Maintenance crews who install and level machine tools need a hydraulic bottle jack that fits under a machine foot with little headroom. It lifts the corner far enough to slide in packing, holds it there, and lowers it under control. Each jack makes a few lifts a week, standing on sound concrete among grit and splashed coolant.

The machine often overhangs the jack. The handle must therefore enter low, and pumping and lowering must both be worked from one side. Machine feet are rarely centred on the jack. The jack must refuse an overload while pumping, and must never drop a load already raised. It travels in a service van, with its handle in a toolbox. We expect to sell 3,000 a year.

| Need | Target or limit |
|---|---|
| Rated load (20 short tons, a trade size) | 178 kN |
| Proof load, no lasting deformation | 125% of rated |
| Load off centre | up to 10 mm |
| Closed height | at most 150 mm |
| Lift | at least 35 mm |
| Pumping refused | between 100 and 125% of rated load |
| Hand force at handle's end, rated load | at most 300 N |
| Strokes for full lift, rated load | at most 140 |
| Top of handle entry, handle down | at most 55 mm above floor |
| Length × width, handle removed | at most 270 × 180 mm |
| Length of the handle when packed | at most 320 mm |
| Mean pressure on floor | at most 15 MPa |
| Mass without handle | at most 11 kg |
| Factory cost | at most EUR 95 |

# The design

**Decisions**

1. **A 65 mm bore, set by seal and tank.** The rated 178 kN on 3,318 mm² makes 53.6 MPa, and 67 MPa at 125%. A stock polyurethane cup seal takes 70 MPa. A 60 mm bore would reach 79 MPa at proof load. A 75 mm bore with the same wall ratio leaves 75 cm³ of oil in a 112 mm tank, where its 41 mm lift needs 181 cm³. With the 65 mm bore the tank holds 163 cm³ up to the filler hole's lower edge, for 136 cm³ swept.

2. **A cylinder wall that takes the proof pressure.** The cylinder is S355, 84 mm outside, because it is welded to the base. At 67 MPa the hoop stress at the bore is 67 × (84² + 65²)/(84² − 65²) = 267 MPa. With the radial pressure that is equivalent to about 306 MPa, against a yield of 355 MPa.

3. **One short ram, guided over a short span.** The ram rests 33 mm above the floor, is 88 mm long and carries a 12 mm saddle: 133 mm closed. One stage lifts 41 mm, so a telescopic ram isn't needed. At full lift the middles of the guide foot and the gland's land are 28.6 mm apart. A load 10 mm off centre then presses each with 178 kN × 10 / 28.6 = 62 kN. That is about 99 MPa on the bronze foot and 119 MPa on the ductile iron gland. More span would lower this, but would add to the closed height. The ram is 42CrMo4, ground and hard chromed against grit, and a wiper sits above its O-ring.

4. **A pump lying level behind the base.** An upright pump puts this plunger's eye 49 mm above its port, so about 60 mm above the floor even at the bottom of the stroke. A straight lever over it misses the 55 mm entry limit. The level pump lets the socket's top lie at 54 mm.

5. **A lever folded forward beside the base.** With the pump behind, a lever pointing backwards would make the jack about 315 mm long and put the handle opposite the release screw. Instead a crank turns a cross bar, and an arm carries the socket forward along the left side. The jack is then 242 mm long at worst and 161 mm wide, with handle and release screw both at the front. The socket tilts the handle up 9°, so that with all play and bending the grip stays an estimated 60 to 73 mm above the floor at the bottom of a rated stroke. A gloved hand needs about 40 mm under the tube. A socket 8 mm lower and tilted 5° would let the grip come within 15 to 28 mm, which can crush fingers.

6. **A 12 mm plunger, between tired arms and too many strokes.** At 53.6 MPa it needs 6.07 kN. Through the 18.5 mm crank and a 772 mm reach that is 145 N at the hand before friction, and an estimated 225 N with it. Its 12 mm stroke lifts the load 0.41 mm, so 100 strokes before losses. A 16 mm plunger would need about 400 N with the same friction share; a 10 mm one needs 144 strokes before any loss. The links lean only 1.25° at either end, so they push the plunger sideways with 132 N.

7. **A stop at each end of the stroke.** Going down, the plunger bottoms on the port's floor and drives out the air; a 300 N push then puts 13.2 kN through links and plunger. Going up, the crank's heel lands on the anchor's tail, so links and plunger don't take the user's pull. A 300 N pull makes 232 N·m, which is at most 185 MPa in the anchor's 44.45 × 13 mm root.

8. **An overload valve ahead of the delivery ball.** It sees the pump's oil only, so it cannot drop a raised load. Its spring presses a ball onto a 1.5 mm hole with about 103 N, where the rated pressure gives 95 N: it opens at 109%. The adjusting screw's shoulder stops it at 125% with a nominal spring; a stiffer one would go past, so the gauge setting must keep the limit.

9. **A bypass at the top of the lift.** At 41 mm the seal's lip passes a 1 mm hole and further oil returns to the tank. The ram's flange can meet the gland 1.5 mm later. Letting only the gland stop the ram would put pump pressure on its snap ring. The lip crosses the hole under pressure, and its life there isn't shown yet; a dish sinks the hole's edge 0.2 mm.

10. **A base between floor pressure and mass.** The disc is 134 mm, with side flats 124 mm apart and a rear flat for the pump. It bears on 13,400 mm²: 13.3 MPa. A 120 mm disc gives 15.7 MPa. A full 150 mm disc adds 1.2 kg and passes 11 kg.

11. **A handle in three tubes.** Each is 275 mm long; with two 70 mm joints they make 685 mm. Two tubes would be 378 mm each, too long for the toolbox. At 300 N the 20.6 mm middle tube bears 300 × 410 / 564 = 218 MPa where it leaves the tube held in the socket. Snap buttons lock the joints.

**Making 3,000 a year to the cost**

Forging and stamping dies don't pay at this volume, so cost decides for bar, tube and plate.

- Base: S355 bar, turned, milled, drilled and tapped. Straight passages enter from few sides; ball seats are reamed and coined.
- Cylinder: turned from tube, with a 7 mm weld bevel. The bore is honed after the base weld and the gland seat ground after the shell's welds, since both welds distort it.
- Shell: deep drawn DC01, the one metal part that earns a shape tool. Its holes are cut after drawing.
- Crank, arm, links: laser cut from plate; pin holes cut small and reamed.
- Anchor, cross bar, socket: sawn stock, milled or turned where needed.
- Plunger and barrel: 42CrMo4, bought quenched and tempered, then turned and ground.
- Gland, foot, saddle, screws: turned, with standard grooves and threads.
- Ram: turned, ground and hard chromed.
- Handle tubes: sawn from S355 tube, turned and drilled.
- Springs: coiled from wire.
- Filler plug: moulded nitrile rubber.
- Finish: weldments painted after welding with bores and threads masked; handle tubes and saddle zinc plated.
- Bought: cup seal, wiper, O-rings, backup ring, balls, snap rings, pins, washers, copper rings, strainer, taper plug, cap and snap buttons.

**Order of assembly**

1. Weld cylinder to base, hone, wash and pressure test. Weld on shell and anchor, grind the gland seat, leak test, flush and paint.
2. Weld socket, arm, cross bar and crank in a jig; ream and paint.
3. Coin the seats. Fit inlet and delivery valves, strainer, taper plug, overload valve, then release ball and screw.
4. At the bench, put cup seal, foot and snap ring on the ram, slide on the gland, and press in the saddle.
5. Push this group into the cylinder and fit the stop ring.
6. Screw the barrel onto its copper ring, insert the plunger, then pin links and lever.
7. Fill, bleed, plug, set the overload valve on a gauge, cap it and test.

**Check against the brief**

| Target | Verdict |
|---|---|
| Rated load | to be tested; 53.6 MPa |
| Proof load | to be tested; cylinder wall 306 MPa of 355 |
| 10 mm off centre | to be tested; up to 162 MPa in the foot's seat |
| Closed height | met, 133 mm |
| Lift | met, 41 mm |
| Holding and controlled lowering | to be tested; leak-down and lowering speed per turn of the release screw must be worked out first |
| Overload refused | to be tested; set to about 109% on a gauge |
| Hand force | to be tested; about 225 N |
| Strokes | to be tested; about 120 under load |
| Handle entry | met, 54 mm |
| Length × width | met, 242 × 161 mm |
| Packed handle | met, 275 mm |
| Floor pressure | met, 13.3 MPa |
| Mass | to be weighed; about 10 kg with oil |
| Cost | not costed; stock bar, tube and plate, and few shape tools, serve it, but parts and labour must be priced before release |

**Weak spots**

- Pulling 300 N against the upper stop may locally yield the anchor at the fork's rear corner, estimated at up to 445 MPa, above S355's yield. This stays open: the anchor must be thickened there, and the crank's heel recut to suit, until the sum falls below yield. The first article must then prove this and the weld.
- The pivot has 9 mm to the edge, 1.1 pin diameters, because floor and links leave no more. The 13.2 kN push shears the crank there at 13,200 / (2 × 4.95 × 12.7) = 105 MPa, about half of S355's shear yield.
- Running loads to the top wears the cup seal at the bypass. An endurance test at rated load must settle its life; if it falls short, the hole's edge needs a deeper dish.

design.py (build123d, millimetres) builds the pieces and their assembly, and ends with product, the parts list, where each made piece names the folder of its shop programs. Its other words: bodies: what moves as one, the first standing still; joins: how the copies of a body hold; joints: a tree, each at 0 in the pose drawn; holds_by: the pair that keeps a setting, or hand, or load; flexible: thin and springy; stops: copies that meet at the end of a range; loops: pins that close a linkage; springs: their two ends; order: each copy with the way it comes from, and how far; show: about six seconds of the product at work; comes_out: pulls right out; beside: lies by the product; carries: the load of its use; yearly: how many are made in a year; spec: the ratings, loads, sizes and flows of such a product. Part 1 of 2:

FILE: design.py
from math import asin, cos, degrees, pi, radians, sin, sqrt, tan

from build123d import *


RATED, HAND = 178000, 294  # newtons on the saddle, and on the handle at most
STROKE, OVERRUN = 41, 1.5  # to the bypass, and from there to the solid stop
EDGE = 0.5  # usual chamfer
POINT = 118  # drill point
FINE = 1  # pitch of the ISO 261 fine threads, M8 to M12
RELIEF_W, RELIEF_DEPTH = 2, 0.75  # their run-out grooves
WELD_GAP = 0.4  # play of welded pieces
PIN_TIGHT = 0.03  # holes of pressed pins are reamed so much under size

# Base
BASE_D, BASE_H, BASE_FLATS = 134, 37, 124
PUMP_FACE = 61  # rear flat
BEAD_D, BEAD_TOP, BEAD_R = 128, 45, 12
TANK_FLOOR, CYLINDER_SEAT, CYLINDER_FLOOR, SUMP_D = 42, 38, 33, 66  # the ram rests in a sump under the cylinder

# Cylinder and shell
BORE, CYLINDER_D = 65, 84
REGISTER_D = 70  # centres the cylinder in the base; its wall is bevelled down to this for the weld
COLLAR_D, COLLAR_TOP, MOUTH_D, COLLAR_EDGE = 81, 130.5, 70, 0.8
NECK_D, NECK_TOE, NECK_TOP, NECK_R = 91, 122.5, 128.5, 8
NECK_UNDER = 118
GLAND_Z, LEAD_IN = 98.5, (1, 3)  # the gland's shoulder; the cup seal's lead-in, across and along
GLAND_SEAT, GLAND_LEAD = 69, (115, 116.5)  # smaller than the mouth, so that the O-ring passes the stop ring's groove untouched
DRAIN_D, DRAIN_Z = 2, 97
BYPASS_D, BYPASS_L, BYPASS_Z = 1, 3, 86.7  # the seal's lip has passed the bypass at the end of the stroke
DISH_BALL, DISH_DEPTH = 7.938, 0.2  # sinks the bypass's edge below the lip's path
STOP_WIRE, STOP_Z, STOP_ARC, STOP_GROOVE = 3.2, 125.6, 330, 3.3  # DIN 7993 B70, high enough to pass over the gland into its groove
SHELL_D, DOME_R, DOME_Z = 112, 30, 99
SHELL_T = 2.66
FILLER_D, FILLER_Z = 8, 94  # at oil level
FILLER_HEAD, FILLER_GRIP, FILLER_BARB, FILLER_HOLLOW = (13, 2.5), 9, (10, 3), 4.5

# Ram
RAM_D, RAM_EDGE, RAM_LEAD, CHROME = 58, 0.8, 1.4, 0.02
RAM_L, STUB_D, STUB_L = 88, 50, 11.5  # the stub carries the guide foot
CUP_D, CUP_H, CUP_ROOM = 55, 7, 7.5  # U-cup 55 x 65 x 7
FLANGE_D, FLANGE_T = 64.8, 4  # backs the cup seal, and meets the gland as the solid stop
SADDLE_T, SADDLE_EDGE, SADDLE_LAND = 11, 1.5, (53, 1)
SPIGOT_D, SPIGOT_L, SPIGOT_HOLE_L, PRESS = 30, 10, 12, 0.08
FOOT_L, FOOT_GROWTH, RUNNING = 11, 0.06, 0.08  # the foot swells when pressed on
FOOT_HOLE, FOOT_HOLES_APART = 2, 59  # let the oil through to the cup seal
FOOT_RING, FOOT_RING_ARC, FOOT_GROOVE = (2.3, 1.5), 350, (48.5, 1.2, 2.8)  # DIN 9927 snap ring 50: keeps the foot on against the bore's drag
FOOT_RECESS = (55, 2.5)  # takes that ring as it spreads over the stub
GLAND_L, GLAND_EDGE, GLAND_RECESS = 25.5, 0.9, 64
ROD_RING, ROD_GROOVE = (58, 2.5), (62.1, 2.2, 5.5)  # ISO 3601 O-ring; its groove's diameter, from, to
GLAND_RING, GLAND_GROOVE = (65, 2), (65.7, 7, 9.7)
WIPER_GROOVE, WIPER_LIP = (66, 14.5, 19.5), (62.3, 20.5)  # wiper 58 x 66 x 5/6.5

# Passages
FRONT_Z = 22  # of the release and overload valves
PRESSURE_Z, INLET_Z = 25.5, 23.5  # the roof is level from the inlet chamber to the delivery ball, so that no air stays
GALLERY_D, PORT_D = 7, 5
REAM, REAMED_L = 0.2, 4  # the ball seats are reamed, then coined with a blow on a ball
TANK_PORT_R = 51  # clear of the cylinder's weld
RETURN_D, RETURN_LEAN, RETURN_L = 3, 30, 20  # from the front valves up to the reservoir
SUCTION_D, SUCTION_X, BLANK_M, BLANK_L = 4, 8, 8, 8  # shut by a DIN 906 plug
STRAINER_Y, STRAINER_L = 46, 12  # in the suction gallery
RELEASE_TAPPED, ADJUSTER_TAPPED, SEAT_TAPPED, VALVE_TAPPED, PUMP_TAPPED, BLANK_TAPPED = 13.5, 8.6, 8.55, 13.1, 18, 9.6

# Inlet and delivery valves, entered from the left flat
DELIVERY_Y, DELIVERY_SEAT, DELIVERY_PORT, INLET_Y, INLET_SEAT = -2, -22, -27, 18, -5
VALVE_BALL, VALVE_M, VALVE_SPOT, VALVE_L = 9, 12, 17, 29  # the length from the spot face to the seat
PLUG_HEAD, PLUG_THREAD, PLUG_STEM = (16, 9.5), 13, (5.5, 21)  # the key's socket ends inside the head
KEY, KEY_DEPTH, KEY_HOLE = 6, 5.5, 6  # hexagon sockets for an ISO 2936 key
COPPER_RING, COPPER_T = (16, 12.2), 1.5  # DIN 7603
VALVE_SPRING = {"wire": 0.4, "outer": 6.7, "active_coils": 7, "free_length": 13}  # opens at 0.07 bar, so that the dry pump primes

# Release valve, entered from the front
SEAL_BORE, SEAL_MOUTH = 13, 14.5
SCREW_RING, RELEASE_GROOVE = (10.5, 1.5), (10.6, 19, 21)
RELEASE_M, RELEASE_BALL, RELEASE_SEAT, RELEASE_PORT = 10, 8, -35, -27
RELEASE_MOUTH_Y, RELEASE_SEAL_Y, RELEASE_TURNS = -66.4, -58.5, 2
RELEASE_TIP, RELEASE_THREAD = (6, 4.5), 11
RELEASE_COLLAR, RELEASE_HEAD, RELEASE_EDGE = 9, (10, 16), 1.2
CROSS_PIN, CROSS_PIN_AT = (3, 24), 9  # ISO 8734, from the screw's end

# Overload valve, beside it: set on a gauge, with thread lock on the screw, and then capped
OVERLOAD_X, CAP_D, CAP_H, CAP_T = 16.5, 14, 4, 0.75  # DIN 443
OVERLOAD_MOUTH_Y, OVERLOAD_LEAD = -58.3, 30  # where the O-ring's lead-in starts, and its slope
ADJUSTER_Y, ADJUSTER_M, ADJUSTER_HEAD, ADJUSTER_THREAD = -57.5, 12, 5.5, 5  # the short thread carries only the spring
ADJUSTER_GROOVE, ADJUSTER_TRAVEL = (10.6, -4, -2), 1  # in to its shoulder, and out to the cap
SEAT_Y, SEAT_M, SEAT_L, SEAT_THREAD = -19, 10, 12, 7  # a screwed-in seat
SEAT_NOSE, SEAT_TIP, FEED_D = 8.5, 4, 6  # its cone seals on the edge of the feed hole
SEAT_KEY, SEAT_KEY_DEPTH, SEAT_HOLE = 5, 4.5, 7  # the ball's seat lies well below the key's socket, and is cut after broaching
ORIFICE_D, OVERLOAD_BALL, DIMPLE_D = 1.5, 3, 3
FOLLOWER_NOSE, FOLLOWER_HEAD, FOLLOWER_STEM = (4, 6.8), (10, 2), (5.5, 20.5)
OVERLOAD_SPRING = {"wire": 1.6, "outer": 9.6, "active_coils": 8.5, "free_length": 29}  # opens at about 110% of the rating, 125% at the shoulder

# Pump, lying level behind the base
PUMP_X, PUMP_Z, PUMP_FLOOR = -16, 28, 36  # the barrel's end seals on a copper ring on the port's floor
PUMP_M, PUMP_PITCH, BARREL_NOSE, BARREL_THREAD, BARREL_RELIEF = 18, 1.5, (16, 8), 14.5, (15.8, 2.5)
BARREL_HEX, BARREL_HEAD, BARREL_LEAD = 19.05, 12, (0.5, 1.4)  # 3/4 inch spanner
PLUNGER_D, PLUNGER_PLAY, PLUNGER_EYE, PLUNGER_STROKE = 12, 0.04, 49, 12
HEAD_R, HEAD_FILLET = 12, 1  # the plunger's eye is a ball with two flats, 1.5 pin diameters round the pin's centre
PLUNGER_NOSE = (11, 2)  # bottoms on the port's floor, and so drives out the air
PLUNGER_RING, PLUNGER_GROOVE, BACKUP_T = (8.5, 2), (8.7, 4.5, 8.5), 1.3

# Lever
PIVOT_Y, PIVOT_Z, CRANK_R, CRANK_T = 114, 10, 18.5, 12.7  # the knee's arc runs 0.5 above and below the pump's axis
LUG_R = 9  # of anchor and crank round the pivot: all the room between the floor and the links
PIN_D, PIN_L, PIVOT_PIN_L, PIN_HOLE, PIN_END, EYE_R, SIDE_PLAY = 8, 30, 50, 8.1, 3.5, 7.5, 0.3  # ISO 2341 B
LINK_L, LINK_T, SHIM_T = 23, 4.76, 1
PIVOT_GRIP, SHIM_SPOT = 43.5, 15  # from the pivot pin's head to the shim's spot face, which leaves 1 of end play
BAR_D, BAR_R, BAR_LEAN, BAR_PROUD, BOSS_R = 22.225, 44, 6, 5, 18
HEEL_L, HEEL_R = 36, 5  # the crank's heel lands flat on the anchor's tail, and stops the lever as it comes up
ANCHOR_W, ANCHOR_L = 44.45, 85  # wide enough for the hand's whole moment at the stop
ANCHOR_RIGHT, TAIL_BEHIND, TAIL_SLANT = 14, 11, 28  # from the fork's middle to the right side, which is trimmed behind the pin
HORN_SLANT, HORN_R = 35, 6  # beyond the rear flat, the anchor's root follows the base
ANCHOR_STEP, STEP_R, RAMP = 14, 2.286, 30  # ahead of its lug, room for a socket spanner on the barrel
FORK_W, FORK_AHEAD, FORK_BEHIND, WELD_BEVEL = 13.2, 11, 16.5, 5  # its root is bevelled above and below, to be welded through
SOCKET_D, SOCKET_WALL, SOCKET_EDGE = 33.7, 3.6, 0.8  # DN 25 pipe
SOCKET_X, SOCKET_Y, SOCKET_Z, SOCKET_TILT = -82, -67, 37, 9  # high and tilted enough to keep a gripping hand off the floor
ARM_NOSE, ARM_T, ARM_PROUD, ARM_NOSE_R = 64, 9.53, 2, 2
SOCKET_L, SOCKET_DEPTH = 98, 94  # the handle goes in between the arm's prongs
ARM_UNDER, ARM_HEEL = 0.5, 8  # the heel is the straight behind the socket

# Handle
TUBE_D, NOTCHED_BORE, TAPERED_BORE, PLAIN_D, PLAIN_BORE = 25.4, 19.4, 12.7, 20.637, 15.837
TUBE_L, JOINT_D, JOINT_L = 275, 21, 70  # the plain tube joins the other two
NOTCH_W, NOTCH_L, TAPER_D, TAPER_L = 8, 10, 17.5, 45
BUTTON_D, BUTTON_PROUD, BUTTON_LEAF = 6, 3.5, (7, 0.5, 34)  # a snap button locks each joint
BUTTON_HOLE, CATCH_HOLE = 6.3, 6.5  # in the plain tube, and in the outer ones

# Worked out
HALF_SWING = degrees(asin(PLUNGER_STROKE / 2 / CRANK_R))
CRANK_PIN = (-PLUNGER_STROKE / 2, CRANK_R * cos(radians(HALF_SWING)))  # y, z from the pivot
BAR_AT = (-BAR_R * sin(radians(BAR_LEAN)), BAR_R * cos(radians(BAR_LEAN)))
LINK_LEAN = degrees(asin((PUMP_Z - PIVOT_Z - CRANK_PIN[1]) / LINK_L))
EYE_Y = PIVOT_Y + CRANK_PIN[0] - LINK_L * cos(radians(LINK_LEAN))
BARREL_NECK = BARREL_NOSE[1] + BARREL_THREAD + BARREL_RELIEF[1]
BARREL_L = BARREL_NECK + BARREL_HEAD
BAR_L = round(PUMP_X + CRANK_T / 2 - SOCKET_X + ARM_T / 2 + 2 * BAR_PROUD)
ARM_BOSS = Vector(PIVOT_Y + BAR_AT[0] - SOCKET_Y, PIVOT_Z + BAR_AT[1] - SOCKET_Z).rotate(Axis.Z, SOCKET_TILT)
ANCHOR_PIN, ANCHOR_LEFT = PIVOT_Y - PUMP_FACE, ANCHOR_W - ANCHOR_RIGHT
FORK_ENDS, TAIL_Y = (ANCHOR_PIN - FORK_AHEAD, ANCHOR_PIN + FORK_BEHIND), ANCHOR_PIN + TAIL_BEHIND
ANCHOR_UNDER, LUG_TOP = PIVOT_Z - LUG_R, PIVOT_Z + LUG_R
RAMP_FOOT = FORK_ENDS[0] - FORK_W / 2  # the lug rises where the fork begins to weaken the bar
RAMP_TOP = RAMP_FOOT + (LUG_TOP - ANCHOR_STEP) / tan(radians(RAMP))
HORN_X = (PUMP_FACE * cos(radians(HORN_SLANT)) - (BASE_D + WELD_GAP) / 2) / sin(radians(HORN_SLANT)) - PUMP_X
HORN_L = (ANCHOR_LEFT + HORN_X) * tan(radians(HORN_SLANT))
SOCKET_BORE = SOCKET_D - 2 * SOCKET_WALL
BUTTONS = (JOINT_L / 2, TUBE_L - JOINT_L / 2)
FOOT_D, GLAND_BORE = BORE - RUNNING - FOOT_GROWTH, RAM_D + 2 * CHROME + RUNNING
RAM_Z = CYLINDER_FLOOR + STROKE
CUP_Z = STUB_L + CUP_ROOM  # up the ram
ROD_Z = CUP_Z + FLANGE_T
BEVEL_TOP = TANK_FLOOR + (CYLINDER_D - REGISTER_D) / 2
DISH_AT = (0, (BORE - DISH_BALL) / 2 + DISH_DEPTH, BYPASS_Z)
CONE = 1 / tan(radians(POINT / 2))  # a drill point's length for each millimetre of radius
VALVE_SIT, RELEASE_SIT, OVERLOAD_SIT = (sqrt(ball**2 - seat**2) / 2 for ball, seat in (
    (VALVE_BALL, GALLERY_D), (RELEASE_BALL, PORT_D), (OVERLOAD_BALL, ORIFICE_D)))  # ball's centre from its seat
VALVE_LIFT = VALVE_L + COPPER_T - PLUG_STEM[1] - VALVE_SIT - VALVE_BALL / 2
VALVE_SPRING_L = VALVE_L + COPPER_T - PLUG_THREAD - VALVE_SIT - sqrt(VALVE_BALL**2 - (VALVE_SPRING["outer"] - 2 * VALVE_SPRING["wire"]) ** 2) / 2
RELEASE_Y = RELEASE_SEAT - RELEASE_SIT - RELEASE_BALL / 2  # the screw's tip
RELEASE_NECK = RELEASE_TIP[1] + RELEASE_THREAD + RELIEF_W
RELEASE_L = RELEASE_NECK + RELEASE_COLLAR + RELEASE_HEAD[1]
ADJUSTER_L = ADJUSTER_HEAD + RELIEF_W + ADJUSTER_THREAD
ADJUSTER_FLOOR = ADJUSTER_Y + ADJUSTER_HEAD + ADJUSTER_TRAVEL
OVERLOAD_SEAT = SEAT_Y + SEAT_HOLE
FEED_Y = SEAT_Y + SEAT_L - (FEED_D - SEAT_TIP) / 2
FOLLOWER_Y = OVERLOAD_SEAT - OVERLOAD_SIT - OVERLOAD_BALL / sqrt(2) + DIMPLE_D / 2
FOLLOWER_SHOULDER = FOLLOWER_NOSE[1] + FOLLOWER_HEAD[1]
OVERLOAD_SPRING_L = FOLLOWER_Y - FOLLOWER_SHOULDER - ADJUSTER_Y - ADJUSTER_L
OVERLOAD_LIFT = OVERLOAD_SPRING_L - FOLLOWER_STEM[1]
VALVES = [(DELIVERY_Y, PRESSURE_Z, DELIVERY_SEAT, OVERLOAD_X - 1), (INLET_Y, INLET_Z, INLET_SEAT, SUCTION_X + 1)]  # y, z, seat, end of the passage
RETURN_PORTS = [(x, -sqrt(TANK_PORT_R**2 - x**2), TANK_FLOOR) for x in (0, OVERLOAD_X)]
RETURN_WAY = (0, sin(radians(RETURN_LEAN)), -cos(radians(RETURN_LEAN)))
FLOOR_PORTS = [((0, RELEASE_PORT, CYLINDER_FLOOR), PORT_D, FRONT_Z), ((DELIVERY_PORT, DELIVERY_Y, CYLINDER_FLOOR), PORT_D, PRESSURE_Z),
               ((SUCTION_X, sqrt(TANK_PORT_R**2 - SUCTION_X**2), TANK_FLOOR), SUCTION_D, INLET_Z)]  # mouth, diameter, the passage below
UP = (Align.CENTER, Align.CENTER, Align.MIN)
DOWN = (Align.CENTER, Align.CENTER, Align.MAX)


def seat_end(seat, bore, passage):
    """Where a chamber's full diameter ends, so that its drill point meets the passage at the seat."""
    return seat - CONE * (bore - passage) / 2


def drill(at, way, d, depth, point=True):
    """The room that a drill leaves."""
    with BuildPart() as hole:
        Cylinder(d / 2, depth, align=UP)
        if point:
            with Locations((0, 0, depth)):
                Cone(d / 2, 0, CONE * d / 2, align=UP)
    return Plane(at, z_dir=way) * hole.part


def ring(outer, inner, start, end):
    """A plain ring about z; taken away, it leaves a groove."""
    with BuildPart() as band:
        with BuildSketch(Plane.XY.offset(start)):
            Circle(outer / 2)
            Circle(inner / 2, mode=Mode.SUBTRACT)
        extrude(amount=end - start)
    return band.part


def key_socket(top, key=KEY, depth=KEY_DEPTH, hole=KEY_HOLE, point=True):
    """The room of a hexagon socket and of its pilot hole."""
    with BuildPart() as socket:
        with BuildSketch(Plane.XY.offset(top)):
            RegularPolygon(key / 2, 6, major_radius=False)
        extrude(amount=-depth)
        add(drill((0, 0, top), (0, 0, -1), key, hole, point))
    return socket.part


def rims(part, *places):
    """The circular edges about z with these diameters and heights."""
    return [e for e in part.edges().filter_by(GeomType.CIRCLE) for d, z in places
            if abs(2 * e.radius - d) < 1e-3 and (e.arc_center - Vector(0, 0, z)).length < 1e-3]


def boss_tangent(corner, centre, side):
    """Where a line from the corner touches the boss round the cross bar."""
    reach = Vector(corner) - centre
    return centre + (reach.normalized() * BOSS_R).rotate(Axis.Z, side * (90 - degrees(asin(BOSS_R / reach.length))))


def make_base():
    with BuildPart() as base:
        with BuildSketch(Plane.XZ):
            with BuildLine():
                rim = (SHELL_D + WELD_GAP) / 2
                seat = (REGISTER_D + WELD_GAP) / 2
                Polyline((rim + EDGE, BEAD_TOP), (rim, BEAD_TOP), (rim, TANK_FLOOR), (seat, TANK_FLOOR), (seat, CYLINDER_SEAT),
                         (SUMP_D / 2, CYLINDER_SEAT), (SUMP_D / 2, CYLINDER_FLOOR), (0, CYLINDER_FLOOR), (0, 0),
                         (BASE_D / 2, 0), (BASE_D / 2, BASE_H), (BEAD_D / 2, BASE_H))
                RadiusArc((BEAD_D / 2, BASE_H), (rim + EDGE, BEAD_TOP), -BEAD_R)
            make_face()
        revolve(axis=Axis.Z)
        chamfer(rims(base, (BASE_D, 0), (BASE_D, BASE_H)), EDGE)
        with Locations((0, PUMP_FACE, 0)):  # the three flats
            Box(BASE_FLATS, 2 * BASE_D, BASE_D, align=(Align.CENTER, Align.MAX, Align.CENTER), mode=Mode.INTERSECT)
        holes = []
        front = -BASE_D / 2
        for d, to, point in (  # release valve: mouth, seal bore, thread, chamber, seat, passage
                (SEAL_MOUTH, RELEASE_MOUTH_Y, True), (SEAL_BORE, RELEASE_SEAL_Y, False), (RELEASE_M, RELEASE_SEAL_Y + RELEASE_TAPPED, False),
                (RELEASE_M - FINE, seat_end(RELEASE_SEAT, RELEASE_M - FINE, PORT_D), True),
                (PORT_D, RELEASE_SEAT + REAMED_L, False), (PORT_D - REAM, RELEASE_PORT + 1, True)):
            holes.append(drill((0, front, FRONT_Z), (0, 1, 0), d, to - front, point))
        for d, to, point in (  # overload valve: mouth, seal bore, thread, chamber, the seat's thread and hole, feed
                (CAP_D, OVERLOAD_MOUTH_Y, False), (SEAL_BORE, ADJUSTER_FLOOR, False), (ADJUSTER_M, ADJUSTER_FLOOR + ADJUSTER_TAPPED, False),
                (ADJUSTER_M - FINE, seat_end(SEAT_Y, ADJUSTER_M - FINE, SEAT_M), True), (SEAT_M, SEAT_Y + SEAT_TAPPED, False),
                (SEAT_M - FINE, seat_end(FEED_Y, SEAT_M - FINE, FEED_D), True), (FEED_D, DELIVERY_Y, True)):
            holes.append(drill((OVERLOAD_X, front, FRONT_Z), (0, 1, 0), d, to - front, point))
        with Locations(Plane((OVERLOAD_X, OVERLOAD_MOUTH_Y, FRONT_Z), z_dir=(0, 1, 0))):  # the O-ring's lead-in
            Cone(CAP_D / 2, 0, CAP_D / 2 / tan(radians(OVERLOAD_LEAD)), align=UP, mode=Mode.SUBTRACT)
        left = -BASE_FLATS / 2
        for y, z, seat, end in VALVES:  # spot face, thread, chamber, seat, passage
            for d, to, point in ((VALVE_SPOT, seat - VALVE_L, False), (VALVE_M, seat - VALVE_L + VALVE_TAPPED, False),
                                 (VALVE_M - FINE, seat_end(seat, VALVE_M - FINE, GALLERY_D), True),
                                 (GALLERY_D, seat + REAMED_L, False), (GALLERY_D - REAM, end, True)):
                holes.append(drill((left, y, z), (1, 0, 0), d, to - left, point))
        for x, z, d, depth, point in (  # pump port, pressure gallery, suction gallery
                (PUMP_X, PUMP_Z, PUMP_M, PUMP_TAPPED, False), (PUMP_X, PUMP_Z, PUMP_M - PUMP_PITCH, PUMP_FACE - PUMP_FLOOR, False),
                (PUMP_X, PRESSURE_Z, GALLERY_D, PUMP_FACE - DELIVERY_Y - 1, True),
                (SUCTION_X, INLET_Z, BLANK_M, BLANK_TAPPED, False), (SUCTION_X, INLET_Z, GALLERY_D, PUMP_FACE - INLET_Y - 1, True)):
            holes.append(drill((x, PUMP_FACE, z), (0, -1, 0), d, depth, point))
        holes += [drill(at, (0, 0, -1), d, at[2] - z - 1) for at, d, z in FLOOR_PORTS]
        holes += [drill(Vector(at) - Vector(RETURN_WAY), RETURN_WAY, RETURN_D, RETURN_L + 1) for at in RETURN_PORTS]
        for hole in holes:
            add(hole, mode=Mode.SUBTRACT)
    return base.part

def make_cylinder():
    """Heights as in the jack."""
    with BuildPart() as cylinder:
        with BuildSketch(Plane.XZ):
            with BuildLine():
                Polyline((COLLAR_D / 2, NECK_TOP), (COLLAR_D / 2, COLLAR_TOP), (MOUTH_D / 2, COLLAR_TOP), (MOUTH_D / 2, GLAND_LEAD[1]),
                         (GLAND_SEAT / 2, GLAND_LEAD[0]), (GLAND_SEAT / 2, GLAND_Z), (BORE / 2 + LEAD_IN[0], GLAND_Z), (BORE / 2, GLAND_Z - LEAD_IN[1]),
                         (BORE / 2, CYLINDER_SEAT), (REGISTER_D / 2, CYLINDER_SEAT), (REGISTER_D / 2, TANK_FLOOR), (CYLINDER_D / 2, BEVEL_TOP),
                         (CYLINDER_D / 2, NECK_UNDER - (NECK_D - CYLINDER_D) / 2), (NECK_D / 2, NECK_UNDER), (NECK_D / 2, NECK_TOE))
                RadiusArc((NECK_D / 2, NECK_TOE), (COLLAR_D / 2, NECK_TOP), -NECK_R)
            make_face()
        revolve(axis=Axis.Z)
        chamfer(rims(cylinder, (COLLAR_D, COLLAR_TOP), (MOUTH_D, COLLAR_TOP)), COLLAR_EDGE)
        chamfer(rims(cylinder, (BORE, CYLINDER_SEAT), (REGISTER_D, CYLINDER_SEAT)), EDGE)
        add(ring(MOUTH_D + STOP_WIRE, BORE, STOP_Z - STOP_GROOVE / 2, STOP_Z + STOP_GROOVE / 2), mode=Mode.SUBTRACT)
        for d, z, depth in ((DRAIN_D, DRAIN_Z, CYLINDER_D / 2), (BYPASS_D, BYPASS_Z, CYLINDER_D / 2), (DRAIN_D, BYPASS_Z, (CYLINDER_D - BORE) / 2 - BYPASS_L)):
            add(drill((0, CYLINDER_D / 2, z), (0, -1, 0), d, depth), mode=Mode.SUBTRACT)
        with Locations(DISH_AT):
            Sphere(DISH_BALL / 2, mode=Mode.SUBTRACT)
    return cylinder.part


def cup(inset):
    """The drawn shell as a solid, so far inside its outer skin."""
    with BuildPart() as solid:
        with Locations((0, 0, TANK_FLOOR)):
            Cylinder(SHELL_D / 2 - inset, DOME_Z + DOME_R - inset - TANK_FLOOR, align=UP)
        fillet(solid.edges().sort_by(Axis.Z)[-1], DOME_R - inset)
    return solid.part


def make_shell():
    """Heights as in the jack."""
    with BuildPart() as shell:
        add(cup(0))
        add(cup(SHELL_T), mode=Mode.SUBTRACT)
        Cylinder((NECK_D + WELD_GAP) / 2, COLLAR_TOP, align=UP, mode=Mode.SUBTRACT)
        add(drill((0, 0, FILLER_Z), (0, 1, 0), FILLER_D, SHELL_D), mode=Mode.SUBTRACT)
    return shell.part


def make_filler_plug():
    barb = -SHELL_T - EDGE
    with BuildPart() as plug:
        with BuildSketch(Plane.XZ):
            Polygon((0, FILLER_HEAD[1]), (0, 0), (FILLER_HOLLOW / 2 - EDGE, 0), (FILLER_HOLLOW / 2, barb - FILLER_BARB[1]),
                    (FILLER_D / 2 - EDGE, barb - FILLER_BARB[1]), (FILLER_BARB[0] / 2, barb - EDGE), (FILLER_GRIP / 2, barb),
                    (FILLER_GRIP / 2, 0), (FILLER_HEAD[0] / 2, 0), (FILLER_HEAD[0] / 2, FILLER_HEAD[1]), align=None)
        revolve(axis=Axis.Z)
        fillet(rims(plug, FILLER_HEAD), FILLER_HEAD[1] - EDGE)
    return plug.part


def make_ram():
    with BuildPart() as ram:
        with BuildSketch(Plane.XZ):
            Polygon((0, 0), (STUB_D / 2, 0), (STUB_D / 2, STUB_L), (CUP_D / 2, STUB_L), (CUP_D / 2, CUP_Z), (FLANGE_D / 2, CUP_Z), (FLANGE_D / 2, ROD_Z),
                    (RAM_D / 2, ROD_Z), (RAM_D / 2, RAM_L - RAM_LEAD), (RAM_D / 2 - RAM_EDGE, RAM_L), (0, RAM_L), align=None)
        revolve(axis=Axis.Z)
        with Locations((0, 0, RAM_L)):
            Cylinder(SPIGOT_D / 2, SPIGOT_HOLE_L, align=DOWN, mode=Mode.SUBTRACT)
        add(ring(CUP_D, *FOOT_GROOVE), mode=Mode.SUBTRACT)
        chamfer(rims(ram, (SPIGOT_D, RAM_L)), RAM_EDGE)
        chamfer(rims(ram, (STUB_D, 0), (CUP_D, STUB_L), (FLANGE_D, ROD_Z)), EDGE)
        fillet(rims(ram, (CUP_D, CUP_Z), (RAM_D, ROD_Z)), EDGE)
    return ram.part


def make_saddle():
    top = SADDLE_LAND[1] + SADDLE_T
    with BuildPart() as saddle:
        Cylinder(RAM_D / 2, top, align=UP)
        add(ring(BORE, SADDLE_LAND[0], 0, SADDLE_LAND[1]), mode=Mode.SUBTRACT)
        Cylinder((SPIGOT_D + PRESS) / 2, SPIGOT_L, align=DOWN)
        chamfer(rims(saddle, (RAM_D, top), (SPIGOT_D + PRESS, -SPIGOT_L)), SADDLE_EDGE)
        chamfer(rims(saddle, (RAM_D, SADDLE_LAND[1])), EDGE)
    return saddle.part


def make_guide_foot():
    with BuildPart() as foot:
        add(ring(FOOT_D, STUB_D - PRESS, 0, FOOT_L))
        chamfer(rims(foot, (STUB_D - PRESS, FOOT_L), (FOOT_D, FOOT_L)), RAM_EDGE)
        chamfer(rims(foot, (FOOT_D, 0)), EDGE)
        Cylinder(FOOT_RECESS[0] / 2, FOOT_RECESS[1], align=UP, mode=Mode.SUBTRACT)
        with GridLocations(FOOT_HOLES_APART, 0, 2, 1):
            Hole(FOOT_HOLE / 2)
    return foot.part


def make_gland():
    outer, inner = GLAND_SEAT - RUNNING, GLAND_BORE
    with BuildPart() as gland:
        add(ring(outer, inner, 0, GLAND_L))
        chamfer(rims(gland, (outer, GLAND_L)), GLAND_EDGE)  # hoops the stop ring in its groove
        chamfer(rims(gland, (outer, 0), (inner, 0)), EDGE)
        for groove in (ring(ROD_GROOVE[0], STUB_D, *ROD_GROOVE[1:]), ring(COLLAR_D, *GLAND_GROOVE),
                       ring(WIPER_GROOVE[0], STUB_D, *WIPER_GROOVE[1:]), ring(WIPER_LIP[0], STUB_D, WIPER_GROOVE[2], GLAND_L),
                       ring(GLAND_RECESS, STUB_D, WIPER_LIP[1], GLAND_L)):
            add(groove, mode=Mode.SUBTRACT)
    return gland.part


def make_release_screw():
    tip_d, tip_l = RELEASE_TIP
    collar, head = SEAL_BORE - RUNNING, RELEASE_NECK + RELEASE_COLLAR
    with BuildPart() as screw:
        for d, start, end in ((tip_d, 0, tip_l), (RELEASE_M, tip_l, tip_l + RELEASE_THREAD), (RELEASE_M - 2 * RELIEF_DEPTH, tip_l, RELEASE_NECK),
                              (collar, RELEASE_NECK, head), (RELEASE_HEAD[0], head, RELEASE_L)):
            with Locations((0, 0, start)):
                Cylinder(d / 2, end - start, align=UP)
        chamfer(rims(screw, (tip_d, 0), (collar, RELEASE_NECK), (collar, head)), EDGE)
        chamfer(rims(screw, (RELEASE_M, tip_l)), RELIEF_DEPTH)
        chamfer(rims(screw, (RELEASE_HEAD[0], RELEASE_L)), RELEASE_EDGE)
        add(ring(SEAL_MOUTH, *RELEASE_GROOVE), mode=Mode.SUBTRACT)
        with Locations(Location((0, 0, RELEASE_L - CROSS_PIN_AT), (90, 0, 0))):
            Cylinder((CROSS_PIN[0] - PIN_TIGHT) / 2, SEAL_MOUTH, mode=Mode.SUBTRACT)
    return screw.part


def make_adjusting_screw():
    head = SEAL_BORE - RUNNING
    with BuildPart() as screw:
        Cylinder(head / 2, ADJUSTER_HEAD, align=DOWN)
        Cylinder(ADJUSTER_M / 2, ADJUSTER_L, align=DOWN)
        chamfer(rims(screw, (head, 0)), EDGE)
        chamfer(rims(screw, (ADJUSTER_M, -ADJUSTER_L)), RELIEF_DEPTH)
        add(ring(SEAL_MOUTH, ADJUSTER_M - 2 * RELIEF_DEPTH, -ADJUSTER_HEAD - RELIEF_W, -ADJUSTER_HEAD), mode=Mode.SUBTRACT)
        add(ring(SEAL_MOUTH, *ADJUSTER_GROOVE), mode=Mode.SUBTRACT)
        add(key_socket(0), mode=Mode.SUBTRACT)
    return screw.part


def make_overload_seat():
    with BuildPart() as seat:
        with BuildSketch(Plane.XZ):
            Polygon((0, 0), (0, -SEAT_L), (SEAT_TIP / 2, -SEAT_L), (SEAT_NOSE / 2, (SEAT_NOSE - SEAT_TIP) / 2 - SEAT_L), (SEAT_NOSE / 2, -SEAT_THREAD),
                    (SEAT_M / 2, (SEAT_M - SEAT_NOSE) / 2 - SEAT_THREAD), (SEAT_M / 2, 0), align=None)
        revolve(axis=Axis.Z)
        chamfer(rims(seat, (SEAT_M, 0)), EDGE)
        add(key_socket(0, SEAT_KEY, SEAT_KEY_DEPTH, SEAT_HOLE, False), mode=Mode.SUBTRACT)
        Hole(ORIFICE_D / 2)
    return seat.part


def make_follower():
    length = FOLLOWER_SHOULDER + FOLLOWER_STEM[1]
    with BuildPart() as follower:
        Cylinder(FOLLOWER_NOSE[0] / 2, FOLLOWER_NOSE[1], align=UP)
        with Locations((0, 0, FOLLOWER_SHOULDER)):
            Cylinder(FOLLOWER_HEAD[0] / 2, FOLLOWER_HEAD[1], align=DOWN)
            Cylinder(FOLLOWER_STEM[0] / 2, FOLLOWER_STEM[1], align=UP)
        chamfer(rims(follower, (FOLLOWER_HEAD[0], FOLLOWER_NOSE[1]), (FOLLOWER_STEM[0], length)), EDGE)
        Cone(DIMPLE_D / 2, 0, DIMPLE_D / 2, align=UP, mode=Mode.SUBTRACT)  # centres the ball
    return follower.part


def make_valve_plug():
    with BuildPart() as plug:
        Cylinder(PLUG_HEAD[0] / 2, PLUG_HEAD[1], align=UP)
        Cylinder(VALVE_M / 2, PLUG_THREAD, align=DOWN)
        Cylinder(PLUG_STEM[0] / 2, PLUG_STEM[1], align=DOWN)  # guides the spring and limits the ball's lift
        chamfer(rims(plug, PLUG_HEAD, (PLUG_STEM[0], -PLUG_STEM[1])), EDGE)
        chamfer(rims(plug, (VALVE_M, -PLUG_THREAD)), RELIEF_DEPTH)
        add(ring(VALVE_SPOT, VALVE_M - 2 * RELIEF_DEPTH, -RELIEF_W, 0), mode=Mode.SUBTRACT)
        add(key_socket(PLUG_HEAD[1]), mode=Mode.SUBTRACT)
    return plug.part


def make_spring(sizes, length):
    return ring(sizes["outer"], sizes["outer"] - 2 * sizes["wire"], 0, length)


def make_valve_spring():
    return make_spring(VALVE_SPRING, VALVE_SPRING_L)


def make_overload_spring():
    return make_spring(OVERLOAD_SPRING, OVERLOAD_SPRING_L)


def make_pump_barrel():
    (nose_d, nose_l), (relief_d, relief_w) = BARREL_NOSE, BARREL_RELIEF
    with BuildPart() as barrel:
        with BuildSketch(Plane.XY.offset(BARREL_NECK)):
            RegularPolygon(BARREL_HEX / 2, 6, major_radius=False)
        extrude(amount=BARREL_HEAD)
        Cone(BARREL_HEX / 2 - EDGE + BARREL_L, BARREL_HEX / 2 - EDGE, BARREL_L, align=UP, mode=Mode.INTERSECT)  # breaks the corners
        with BuildSketch(Plane.XZ):
            Polygon((0, 0), (nose_d / 2, 0), (nose_d / 2, nose_l), (PUMP_M / 2, nose_l + (PUMP_M - nose_d) / 2), (PUMP_M / 2, BARREL_NECK - relief_w),
                    (relief_d / 2, BARREL_NECK - relief_w), (relief_d / 2, BARREL_NECK), (0, BARREL_NECK), align=None)
        revolve(axis=Axis.Z)
        with BuildSketch(Plane.XZ):  # the bore and the O-ring's lead-in
            Polygon((0, 0), (PLUNGER_D / 2, 0), (PLUNGER_D / 2, BARREL_L - BARREL_LEAD[1]), (PLUNGER_D / 2 + BARREL_LEAD[0], BARREL_L), (0, BARREL_L), align=None)
        revolve(axis=Axis.Z, mode=Mode.SUBTRACT)
    return barrel.part


def make_plunger():
    d, (nose_d, nose_l) = PLUNGER_D - PLUNGER_PLAY, PLUNGER_NOSE
    neck = PLUNGER_EYE - sqrt(HEAD_R**2 - d**2 / 4)
    with BuildPart() as plunger:
        with BuildSketch(Plane.XZ) as section:
            with BuildLine():
                Polyline((0, PLUNGER_EYE + HEAD_R), (0, 0), (nose_d / 2, 0), (nose_d / 2, nose_l), (d / 2, nose_l + (d - nose_d) / 2), (d / 2, neck))
                ThreePointArc((d / 2, neck), (HEAD_R, PLUNGER_EYE), (0, PLUNGER_EYE + HEAD_R))
            make_face()
            fillet(section.vertices().sort_by_distance((d / 2, neck))[0], HEAD_FILLET)
        revolve(axis=Axis.Z)
        add(ring(PUMP_M, *PLUNGER_GROOVE), mode=Mode.SUBTRACT)
        fillet(rims(plunger, *[(PLUNGER_GROOVE[0], z) for z in PLUNGER_GROOVE[1:]]), EDGE)
        Box(CRANK_T, 3 * HEAD_R, 2 * PLUNGER_EYE, align=UP, mode=Mode.INTERSECT)  # flats for the links
        with Locations(Location((0, 0, PLUNGER_EYE), (0, 90, 0))):
            Cylinder(PIN_HOLE / 2, PUMP_M, mode=Mode.SUBTRACT)
    return plunger.part


def make_anchor():
    """x from the fork's middle, y from the base's rear flat, heights as in the jack."""
    (front, rear), tip = FORK_ENDS, ANCHOR_RIGHT - (ANCHOR_L - TAIL_Y) * tan(radians(TAIL_SLANT))
    with BuildPart() as anchor:
        with BuildSketch(Plane.YZ) as side:  # root, lug and tail
            Polygon((-HORN_L, ANCHOR_UNDER), (ANCHOR_L, ANCHOR_UNDER), (ANCHOR_L, ANCHOR_STEP), (rear, ANCHOR_STEP), (rear, LUG_TOP),
                    (RAMP_TOP, LUG_TOP), (RAMP_FOOT, ANCHOR_STEP), (-HORN_L, ANCHOR_STEP), align=None)
            fillet(side.vertices().sort_by_distance((rear, ANCHOR_STEP))[0], STEP_R)
            with Locations((ANCHOR_PIN, PIVOT_Z)):
                Circle(PIN_HOLE / 2, mode=Mode.SUBTRACT)
        extrude(amount=ANCHOR_W, both=True)
        with BuildSketch() as outline:
            Polygon((-ANCHOR_LEFT, -HORN_L), (HORN_X, 0), (ANCHOR_RIGHT, 0), (ANCHOR_RIGHT, TAIL_Y), (tip, ANCHOR_L), (-ANCHOR_LEFT, ANCHOR_L), align=None)
            fillet(outline.vertices().group_by(Axis.X)[1], HORN_R)
            SlotCenterPoint((0, (front + rear) / 2), (0, front), FORK_W, mode=Mode.SUBTRACT)
        extrude(amount=LUG_TOP, mode=Mode.INTERSECT)
        chamfer(anchor.edges().filter_by(Plane.XY).filter_by_position(Axis.Y, -HORN_L, EDGE), WELD_BEVEL)
        add(drill((ANCHOR_RIGHT - PIVOT_GRIP, ANCHOR_PIN, PIVOT_Z), (-1, 0, 0), SHIM_SPOT, ANCHOR_W, False), mode=Mode.SUBTRACT)
    return anchor.part


def make_link():
    with BuildPart() as link:
        with BuildSketch():
            SlotCenterToCenter(LINK_L, 2 * EYE_R)
            with GridLocations(LINK_L, 0, 2, 1):
                Circle(PIN_HOLE / 2, mode=Mode.SUBTRACT)
        extrude(amount=LINK_T)
    return link.part


def make_crank():
    """Flat, about its pivot."""
    flank = asin((BOSS_R - LUG_R) / BAR_R)
    swing, sole = 2 * HALF_SWING, ANCHOR_STEP - PIVOT_Z
    back = boss_tangent((HEEL_L, sole), Vector(BAR_AT).rotate(Axis.Z, -swing), 1)  # with the lever up
    with BuildPart() as crank:
        with BuildSketch() as flat:
            Circle(LUG_R)
            with Locations(BAR_AT):
                Circle(BOSS_R)
            corners = ((-LUG_R, 0), (LUG_R, 0), (BOSS_R, BAR_R), (-BOSS_R, BAR_R))
            Polygon(*[(r * cos(flank), y - abs(r) * sin(flank)) for r, y in corners], align=None, rotation=BAR_LEAN)
            Polygon((0, sole), (HEEL_L, sole), back, align=None, rotation=swing)  # the heel
            fillet(flat.vertices().filter_by_position(Axis.Y.located(Rot(0, 0, swing)), sole - 0.01, sole + 0.01), HEEL_R)
            with Locations(BAR_AT):
                Circle((BAR_D + WELD_GAP) / 2, mode=Mode.SUBTRACT)
            with Locations((0, 0), CRANK_PIN):
                Circle(PIN_HOLE / 2, mode=Mode.SUBTRACT)
        extrude(amount=CRANK_T)
    return crank.part


def make_cross_bar():
    with BuildPart() as bar:
        Cylinder(BAR_D / 2, BAR_L, align=UP)
    return bar.part

def make_arm():
    """Flat; x runs down the socket from its mouth."""
    top, bottom, heel = SOCKET_D / 2 + ARM_PROUD, -SOCKET_D / 2 - ARM_UNDER, SOCKET_L + ARM_HEEL
    with BuildPart() as arm:
        with BuildSketch() as flat:
            with BuildLine():
                Polyline((heel, top), (ARM_NOSE, top), (ARM_NOSE, bottom), (heel, bottom))
                ends = boss_tangent((heel, bottom), ARM_BOSS, 1), boss_tangent((heel, top), ARM_BOSS, -1)
                Line((heel, bottom), ends[0])
                Line((heel, top), ends[1])
                ThreePointArc(ends[0], ARM_BOSS + (BOSS_R, 0), ends[1])
            make_face()
            fillet(flat.vertices().group_by(Axis.X)[0], ARM_NOSE_R)
            fillet(flat.vertices().filter_by_position(Axis.X, heel - 0.01, heel + 0.01), BOSS_R)
            RectangleRounded(2 * SOCKET_DEPTH, SOCKET_BORE + WELD_GAP, 2 * EDGE, mode=Mode.SUBTRACT)  # its end stops the handle
            with Locations(ARM_BOSS):
                Circle((BAR_D + WELD_GAP) / 2, mode=Mode.SUBTRACT)
        extrude(amount=ARM_T)
    return arm.part


def make_socket():
    with BuildPart() as socket:
        add(ring(SOCKET_D, SOCKET_BORE, 0, SOCKET_L))
        chamfer(rims(socket, (SOCKET_D, 0), (SOCKET_BORE, 0)), SOCKET_EDGE)
        with Locations((0, 0, ARM_NOSE)):  # slots for the arm's prongs
            Box(ARM_T + WELD_GAP, 2 * SOCKET_D, SOCKET_L, align=UP, mode=Mode.SUBTRACT)
    return socket.part


def make_notched_tube():
    with BuildPart() as tube:
        add(ring(TUBE_D, NOTCHED_BORE, 0, TUBE_L))
        chamfer(rims(tube, (TUBE_D, 0), (TUBE_D, TUBE_L)), EDGE)
        add(drill((0, 0, TUBE_L), (0, 0, -1), JOINT_D, JOINT_L), mode=Mode.SUBTRACT)
        add(drill((0, 0, BUTTONS[1]), (0, 1, 0), CATCH_HOLE, TUBE_D), mode=Mode.SUBTRACT)
        with BuildSketch(Plane.XZ):  # fits over the release screw's cross pin
            SlotOverall(2 * NOTCH_L, NOTCH_W, rotation=90)
        extrude(amount=TUBE_D, both=True, mode=Mode.SUBTRACT)
    return tube.part


def make_tapered_tube():
    with BuildPart() as tube:
        with BuildSketch(Plane.XZ):
            Polygon((TAPERED_BORE / 2, 0), (TAPER_D / 2, 0), (TUBE_D / 2, TAPER_L), (TUBE_D / 2, TUBE_L), (TAPERED_BORE / 2, TUBE_L), align=None)
        revolve(axis=Axis.Z)
        chamfer(rims(tube, (TAPER_D, 0), (TUBE_D, TUBE_L)), EDGE)
        add(drill((0, 0, TUBE_L), (0, 0, -1), JOINT_D, JOINT_L), mode=Mode.SUBTRACT)
        add(drill((0, 0, BUTTONS[1]), (0, 1, 0), CATCH_HOLE, TUBE_D), mode=Mode.SUBTRACT)
    return tube.part


def make_plain_tube():
    with BuildPart() as tube:
        add(ring(PLAIN_D, PLAIN_BORE, 0, TUBE_L))
        chamfer(rims(tube, (PLAIN_D, 0), (PLAIN_D, TUBE_L)), EDGE)
        for z in BUTTONS:
            add(drill((0, 0, z), (0, 1, 0), BUTTON_HOLE, PLAIN_D), mode=Mode.SUBTRACT)
    return tube.part


# Bought parts
def make_ball(d):
    with BuildPart() as ball:
        Sphere(d / 2)
    return ball.part


def make_o_ring(cord, groove, mate):
    """As fitted, midway between its groove's floor and the face that it seals."""
    with BuildPart() as o_ring:
        Torus((groove[0] + mate) / 4, cord / 2)
    return o_ring.part


def make_dowel(d, length):
    with BuildPart() as pin:
        Cylinder(d / 2, length, align=UP)
        chamfer(pin.edges().filter_by(GeomType.CIRCLE), d / 10)
    return pin.part


def make_cup_seal():
    """Heel at z = 0, lips upward."""
    section = ((0.5, 0.55), (0.3, 1), (0.12, 1), (-0.07, 0.82), (0.05, 0.4), (0.1, 0), (0.97, 0), (0.95, 0.4), (1.07, 0.82), (0.88, 1), (0.7, 1))
    with BuildPart() as seal:
        with BuildSketch(Plane.XZ):
            Polygon(*[((CUP_D + across * (BORE - CUP_D)) / 2, up * CUP_H) for across, up in section], align=None)
        revolve(axis=Axis.Z)
    return seal.part


def make_wiper():
    rod, outer, height = RAM_D / 2, WIPER_GROOVE[0] / 2, WIPER_GROOVE[2] - WIPER_GROOVE[1]
    with BuildPart() as wiper:
        with BuildSketch(Plane.XZ):
            Polygon((rod + 0.5, 0), (outer, 0), (outer, height), (rod + 1.9, height), (rod + 0.8, height + 1.5), (rod - 0.3, height + 1.5), (rod + 0.5, height - 1), align=None)
        revolve(axis=Axis.Z)
    return wiper.part


def make_stop_ring():
    with BuildPart() as wire:
        with BuildSketch(Plane.XZ):
            with Locations((MOUTH_D / 2, 0)):
                Circle(STOP_WIRE / 2)
        revolve(axis=Axis.Z, revolution_arc=STOP_ARC)
    return wire.part


def make_foot_ring():
    with BuildPart() as wire:
        with BuildSketch(Plane.XZ):
            with Locations((FOOT_GROOVE[0] / 2, 0)):
                Rectangle(*FOOT_RING, align=Align.MIN)
        revolve(axis=Axis.Z, revolution_arc=FOOT_RING_ARC)
    return wire.part


def make_backup_ring():
    with BuildPart() as backup:
        add(ring(PLUNGER_D - PLUNGER_PLAY, PLUNGER_GROOVE[0], 0, BACKUP_T))
        fillet(rims(backup, (PLUNGER_GROOVE[0], BACKUP_T)), EDGE)
        Box(PLUNGER_D, 0.2, PLUNGER_D, align=(Align.MIN, Align.CENTER, Align.CENTER), mode=Mode.SUBTRACT)  # the split
    return backup.part


def make_cap():
    with BuildPart() as cap:
        Cylinder((CAP_D + PRESS) / 2, CAP_H, align=UP)
        fillet(cap.edges().sort_by(Axis.Z)[0], CAP_T)
        with Locations((0, 0, CAP_T)):
            Cylinder(CAP_D / 2 - CAP_T, CAP_H, align=UP, mode=Mode.SUBTRACT)
    return cap.part


def make_strainer():
    with BuildPart() as cage:
        Cylinder((GALLERY_D + PRESS) / 2, STRAINER_L / 4, align=DOWN)
        Cylinder(GALLERY_D / 2 - 1, STRAINER_L, align=DOWN)
        Cylinder(SUCTION_D / 2, STRAINER_L - 1, align=DOWN, mode=Mode.SUBTRACT)
        with Locations((0, 0, -STRAINER_L / 3)):
            Box(GALLERY_D, 3, STRAINER_L / 2, align=DOWN, mode=Mode.SUBTRACT)
    return cage.part


def make_snap_button():
    """The button along y, its leaf up the tube."""
    width, t, length = BUTTON_LEAF
    leaf = sqrt(PLAIN_BORE**2 - width**2) / 2 - t / 2  # its edges bear on the bore
    leg = [(leaf, -5), (leaf, 5), (2.4, length - 5)]
    with BuildPart() as button:
        with BuildSketch(Plane.YZ):
            with BuildLine():
                FilletPolyline(*leg, *[(-y, z) for y, z in reversed(leg)], radius=1.8)
            trace(line_width=t)
        extrude(amount=width / 2, both=True)
        with Locations(Plane((0, leaf, 0), z_dir=(0, 1, 0))):
            Cylinder(BUTTON_D / 2, PLAIN_D / 2 + BUTTON_PROUD - leaf, align=UP)
        fillet(button.faces().sort_by(Axis.Y)[-1].edges(), BUTTON_D / 4)
    return button.part


def make_blanking_plug():
    with BuildPart() as plug:
        Cylinder(BLANK_M / 2, BLANK_L, align=DOWN)
        chamfer(plug.edges().filter_by(GeomType.CIRCLE), EDGE)
        with BuildSketch():
            RegularPolygon(2, 6, major_radius=False)
        extrude(amount=-BLANK_L / 2, mode=Mode.SUBTRACT)
    return plug.part


def make_clevis_pin(length=PIN_L):
    with BuildPart() as pin:
        Cylinder(PIN_D / 2, length, align=DOWN)
        Cylinder(7, 3, align=UP)
        chamfer(rims(pin, (14, 3), (PIN_D, -length)), 1)
        with Locations(Location((0, 0, PIN_END - length), (90, 0, 0))):
            Cylinder(1, 2 * PIN_D, mode=Mode.SUBTRACT)
    return pin.part


def make_split_pin():
    """Along y through the middle of its clevis pin, legs opened."""
    with BuildPart() as pin:
        Cylinder(0.875, PIN_D + 2, rotation=(90, 0, 0))
        with BuildSketch(Plane.XY.offset(-0.7)):
            with Locations((0, PIN_D / 2 + 2)):
                Circle(1.75)
                Circle(0.85, mode=Mode.SUBTRACT)
            with Locations(*[Location((0, -PIN_D / 2 - 0.5), leg) for leg in (-20, -160)]):
                Rectangle(4, 0.85, align=(Align.MIN, Align.CENTER))
        extrude(amount=1.4)
    return pin.part


# Places: each turns a piece's z to the front, the rear, the left or the right
FRONT, REAR, LEFT, RIGHT = (90, 0, 0), (-90, 0, 0), (0, -90, 0), (0, 90, 0)
UPRIGHT = Location(Plane.YZ)  # stands a flat piece in the lever's plane
PIVOT = (PUMP_X, PIVOT_Y, PIVOT_Z)
KNEE = (PUMP_X, PIVOT_Y + CRANK_PIN[0], PIVOT_Z + CRANK_PIN[1])
EYE = (PUMP_X, EYE_Y, PUMP_Z)
LINK_OUT = CRANK_T / 2 + SIDE_PLAY + LINK_T
PINS = [(PIVOT, ANCHOR_RIGHT, 90), (KNEE, LINK_OUT, 0), (EYE, LINK_OUT, 0)]  # place, from there to the head, turn
TUBES = [(-182, -142, 11.5), (-230, -77, 20.3), (-261, -17, 27)]  # near end, angle from y


def lying(tube, d, roll=0):
    x, y, angle = TUBES[tube]
    return Location((x, y, d / 2), (0, 0, -angle)) * Rot(REAR) * Rot(0, 0, roll)


if __name__ == "__main__":
    ram = Pos(0, 0, RAM_Z)
    gland = Pos(0, 0, GLAND_Z)
    release = Location((0, RELEASE_Y, FRONT_Z), FRONT)
    adjuster = Location((OVERLOAD_X, ADJUSTER_Y, FRONT_Z), FRONT)
    follower = Location((OVERLOAD_X, FOLLOWER_Y, FRONT_Z), FRONT)
    seats = [Location((seat, y, z), LEFT) for y, z, seat, _ in VALVES]
    barrel = Location((PUMP_X, PUMP_FLOOR + COPPER_T, PUMP_Z), REAR)
    plunger = Location((PUMP_X, EYE_Y - PLUNGER_EYE, PUMP_Z), REAR)
    socket = Location((SOCKET_X, SOCKET_Y, SOCKET_Z), (-SOCKET_TILT, 0, 0))
    links = Pos((Vector(KNEE) + Vector(EYE)) / 2) * Rot(-LINK_LEAN, 0, 0)
    pins = [Pos(at) * Rot(turn, 0, 0) * Rot(RIGHT) * Rot(0, 0, 90) * Pos(0, 0, head) for at, head, turn in PINS]
    plain_tube = lying(2, PLAIN_D, 70)
    assembly = Compound(children=[
        Location() * make_base(),  # Base-1
        Location() * make_cylinder(),  # Cylinder-1
        Location() * make_shell(),  # Shell-1
        Location((0, SHELL_D / 2, FILLER_Z), REAR) * make_filler_plug(),  # Filler plug-1
        ram * make_ram(),  # Ram-1
        ram * Pos(0, 0, RAM_L) * make_saddle(),  # Saddle-1
        ram * Pos(0, 0, STUB_L - FOOT_L) * make_guide_foot(),  # Guide foot-1
        ram * Pos(0, 0, FOOT_GROOVE[1]) * make_foot_ring(),  # Foot ring-1
        ram * Location((0, 0, CUP_Z), (180, 0, 0)) * make_cup_seal(),  # Cup seal-1
        gland * make_gland(),  # Gland-1
        gland * Pos(0, 0, sum(ROD_GROOVE[1:]) / 2) * make_o_ring(ROD_RING[1], ROD_GROOVE, RAM_D),  # Ram O-ring-1
        gland * Pos(0, 0, sum(GLAND_GROOVE[1:]) / 2) * make_o_ring(GLAND_RING[1], GLAND_GROOVE, GLAND_SEAT),  # Gland O-ring-1
        gland * Pos(0, 0, WIPER_GROOVE[1]) * make_wiper(),  # Wiper-1
        Location((0, 0, STOP_Z), (0, 0, -45)) * make_stop_ring(),  # Stop ring-1
        release * Pos(0, 0, -RELEASE_BALL / 2) * make_ball(RELEASE_BALL),  # Release ball-1
        release * make_release_screw(),  # Release screw-1
        release * Location((0, -CROSS_PIN[1] / 2, RELEASE_L - CROSS_PIN_AT), REAR) * make_dowel(*CROSS_PIN),  # Cross pin-1
        release * Pos(0, 0, sum(RELEASE_GROOVE[1:]) / 2) * make_o_ring(SCREW_RING[1], RELEASE_GROOVE, SEAL_BORE),  # Release O-ring-1
        Location((OVERLOAD_X, SEAT_Y, FRONT_Z), FRONT) * make_overload_seat(),  # Overload seat-1
        Pos(OVERLOAD_X, OVERLOAD_SEAT - OVERLOAD_SIT, FRONT_Z) * make_ball(OVERLOAD_BALL),  # Overload ball-1
        follower * make_follower(),  # Follower-1
        follower * Pos(0, 0, FOLLOWER_SHOULDER) * make_overload_spring(),  # Overload spring-1
        adjuster * make_adjusting_screw(),  # Adjusting screw-1
        adjuster * Pos(0, 0, sum(ADJUSTER_GROOVE[1:]) / 2) * make_o_ring(SCREW_RING[1], ADJUSTER_GROOVE, SEAL_BORE),  # Adjuster O-ring-1
        adjuster * Pos(0, 0, ADJUSTER_TRAVEL) * make_cap(),  # Overload cap-1
        *[seat * Pos(0, 0, VALVE_SIT) * make_ball(VALVE_BALL) for seat in seats],  # Valve ball
        *[seat * Pos(0, 0, VALVE_L + COPPER_T - PLUG_THREAD - VALVE_SPRING_L) * make_valve_spring() for seat in seats],  # Valve spring
        *[seat * Pos(0, 0, VALVE_L) * ring(*COPPER_RING, 0, COPPER_T) for seat in seats],  # Plug sealing ring
        *[seat * Pos(0, 0, VALVE_L + COPPER_T) * make_valve_plug() for seat in seats],  # Valve plug
        Location((SUCTION_X, STRAINER_Y, INLET_Z), REAR) * make_strainer(),  # Strainer-1
        Location((SUCTION_X, PUMP_FACE, INLET_Z), REAR) * make_blanking_plug(),  # Blanking plug-1
        barrel * ring(*COPPER_RING, -COPPER_T, 0),  # Barrel sealing ring-1
        barrel * Rot(0, 0, 30) * make_pump_barrel(),  # Pump barrel-1
        plunger * make_plunger(),  # Plunger-1
        plunger * Pos(0, 0, PLUNGER_GROOVE[2] - BACKUP_T - PLUNGER_RING[1] / 2) * make_o_ring(PLUNGER_RING[1], PLUNGER_GROOVE, PLUNGER_D),  # Plunger O-ring-1
        plunger * Pos(0, 0, PLUNGER_GROOVE[2] - BACKUP_T) * make_backup_ring(),  # Backup ring-1
        Pos(PUMP_X, PUMP_FACE, 0) * make_anchor(),  # Anchor-1
        Pos(PIVOT) * Pos(-CRANK_T / 2, 0, 0) * UPRIGHT * make_crank(),  # Crank-1
        Location((SOCKET_X - ARM_T / 2 - BAR_PROUD, PIVOT_Y + BAR_AT[0], PIVOT_Z + BAR_AT[1]), RIGHT) * make_cross_bar(),  # Cross bar-1
        socket * Pos(-ARM_T / 2, 0, 0) * UPRIGHT * make_arm(),  # Arm-1
        socket * Rot(REAR) * make_socket(),  # Socket-1
        *[links * Pos(x, 0, 0) * UPRIGHT * make_link() for x in (-LINK_OUT, LINK_OUT - LINK_T)],  # Link
        pins[0] * make_clevis_pin(PIVOT_PIN_L),  # Pivot pin-1
        pins[1] * make_clevis_pin(),  # Clevis pin-2
        pins[2] * make_clevis_pin(),  # Clevis pin-3
        *[pin * Pos(0, 0, -2 * LINK_OUT - 1.6) * ring(16, 8.4, 0, 1.6) for pin in pins[1:]],  # Washer
        pins[0] * Pos(0, 0, -PIVOT_GRIP - SHIM_T) * ring(14, PIN_HOLE, 0, SHIM_T),  # Pivot washer-1
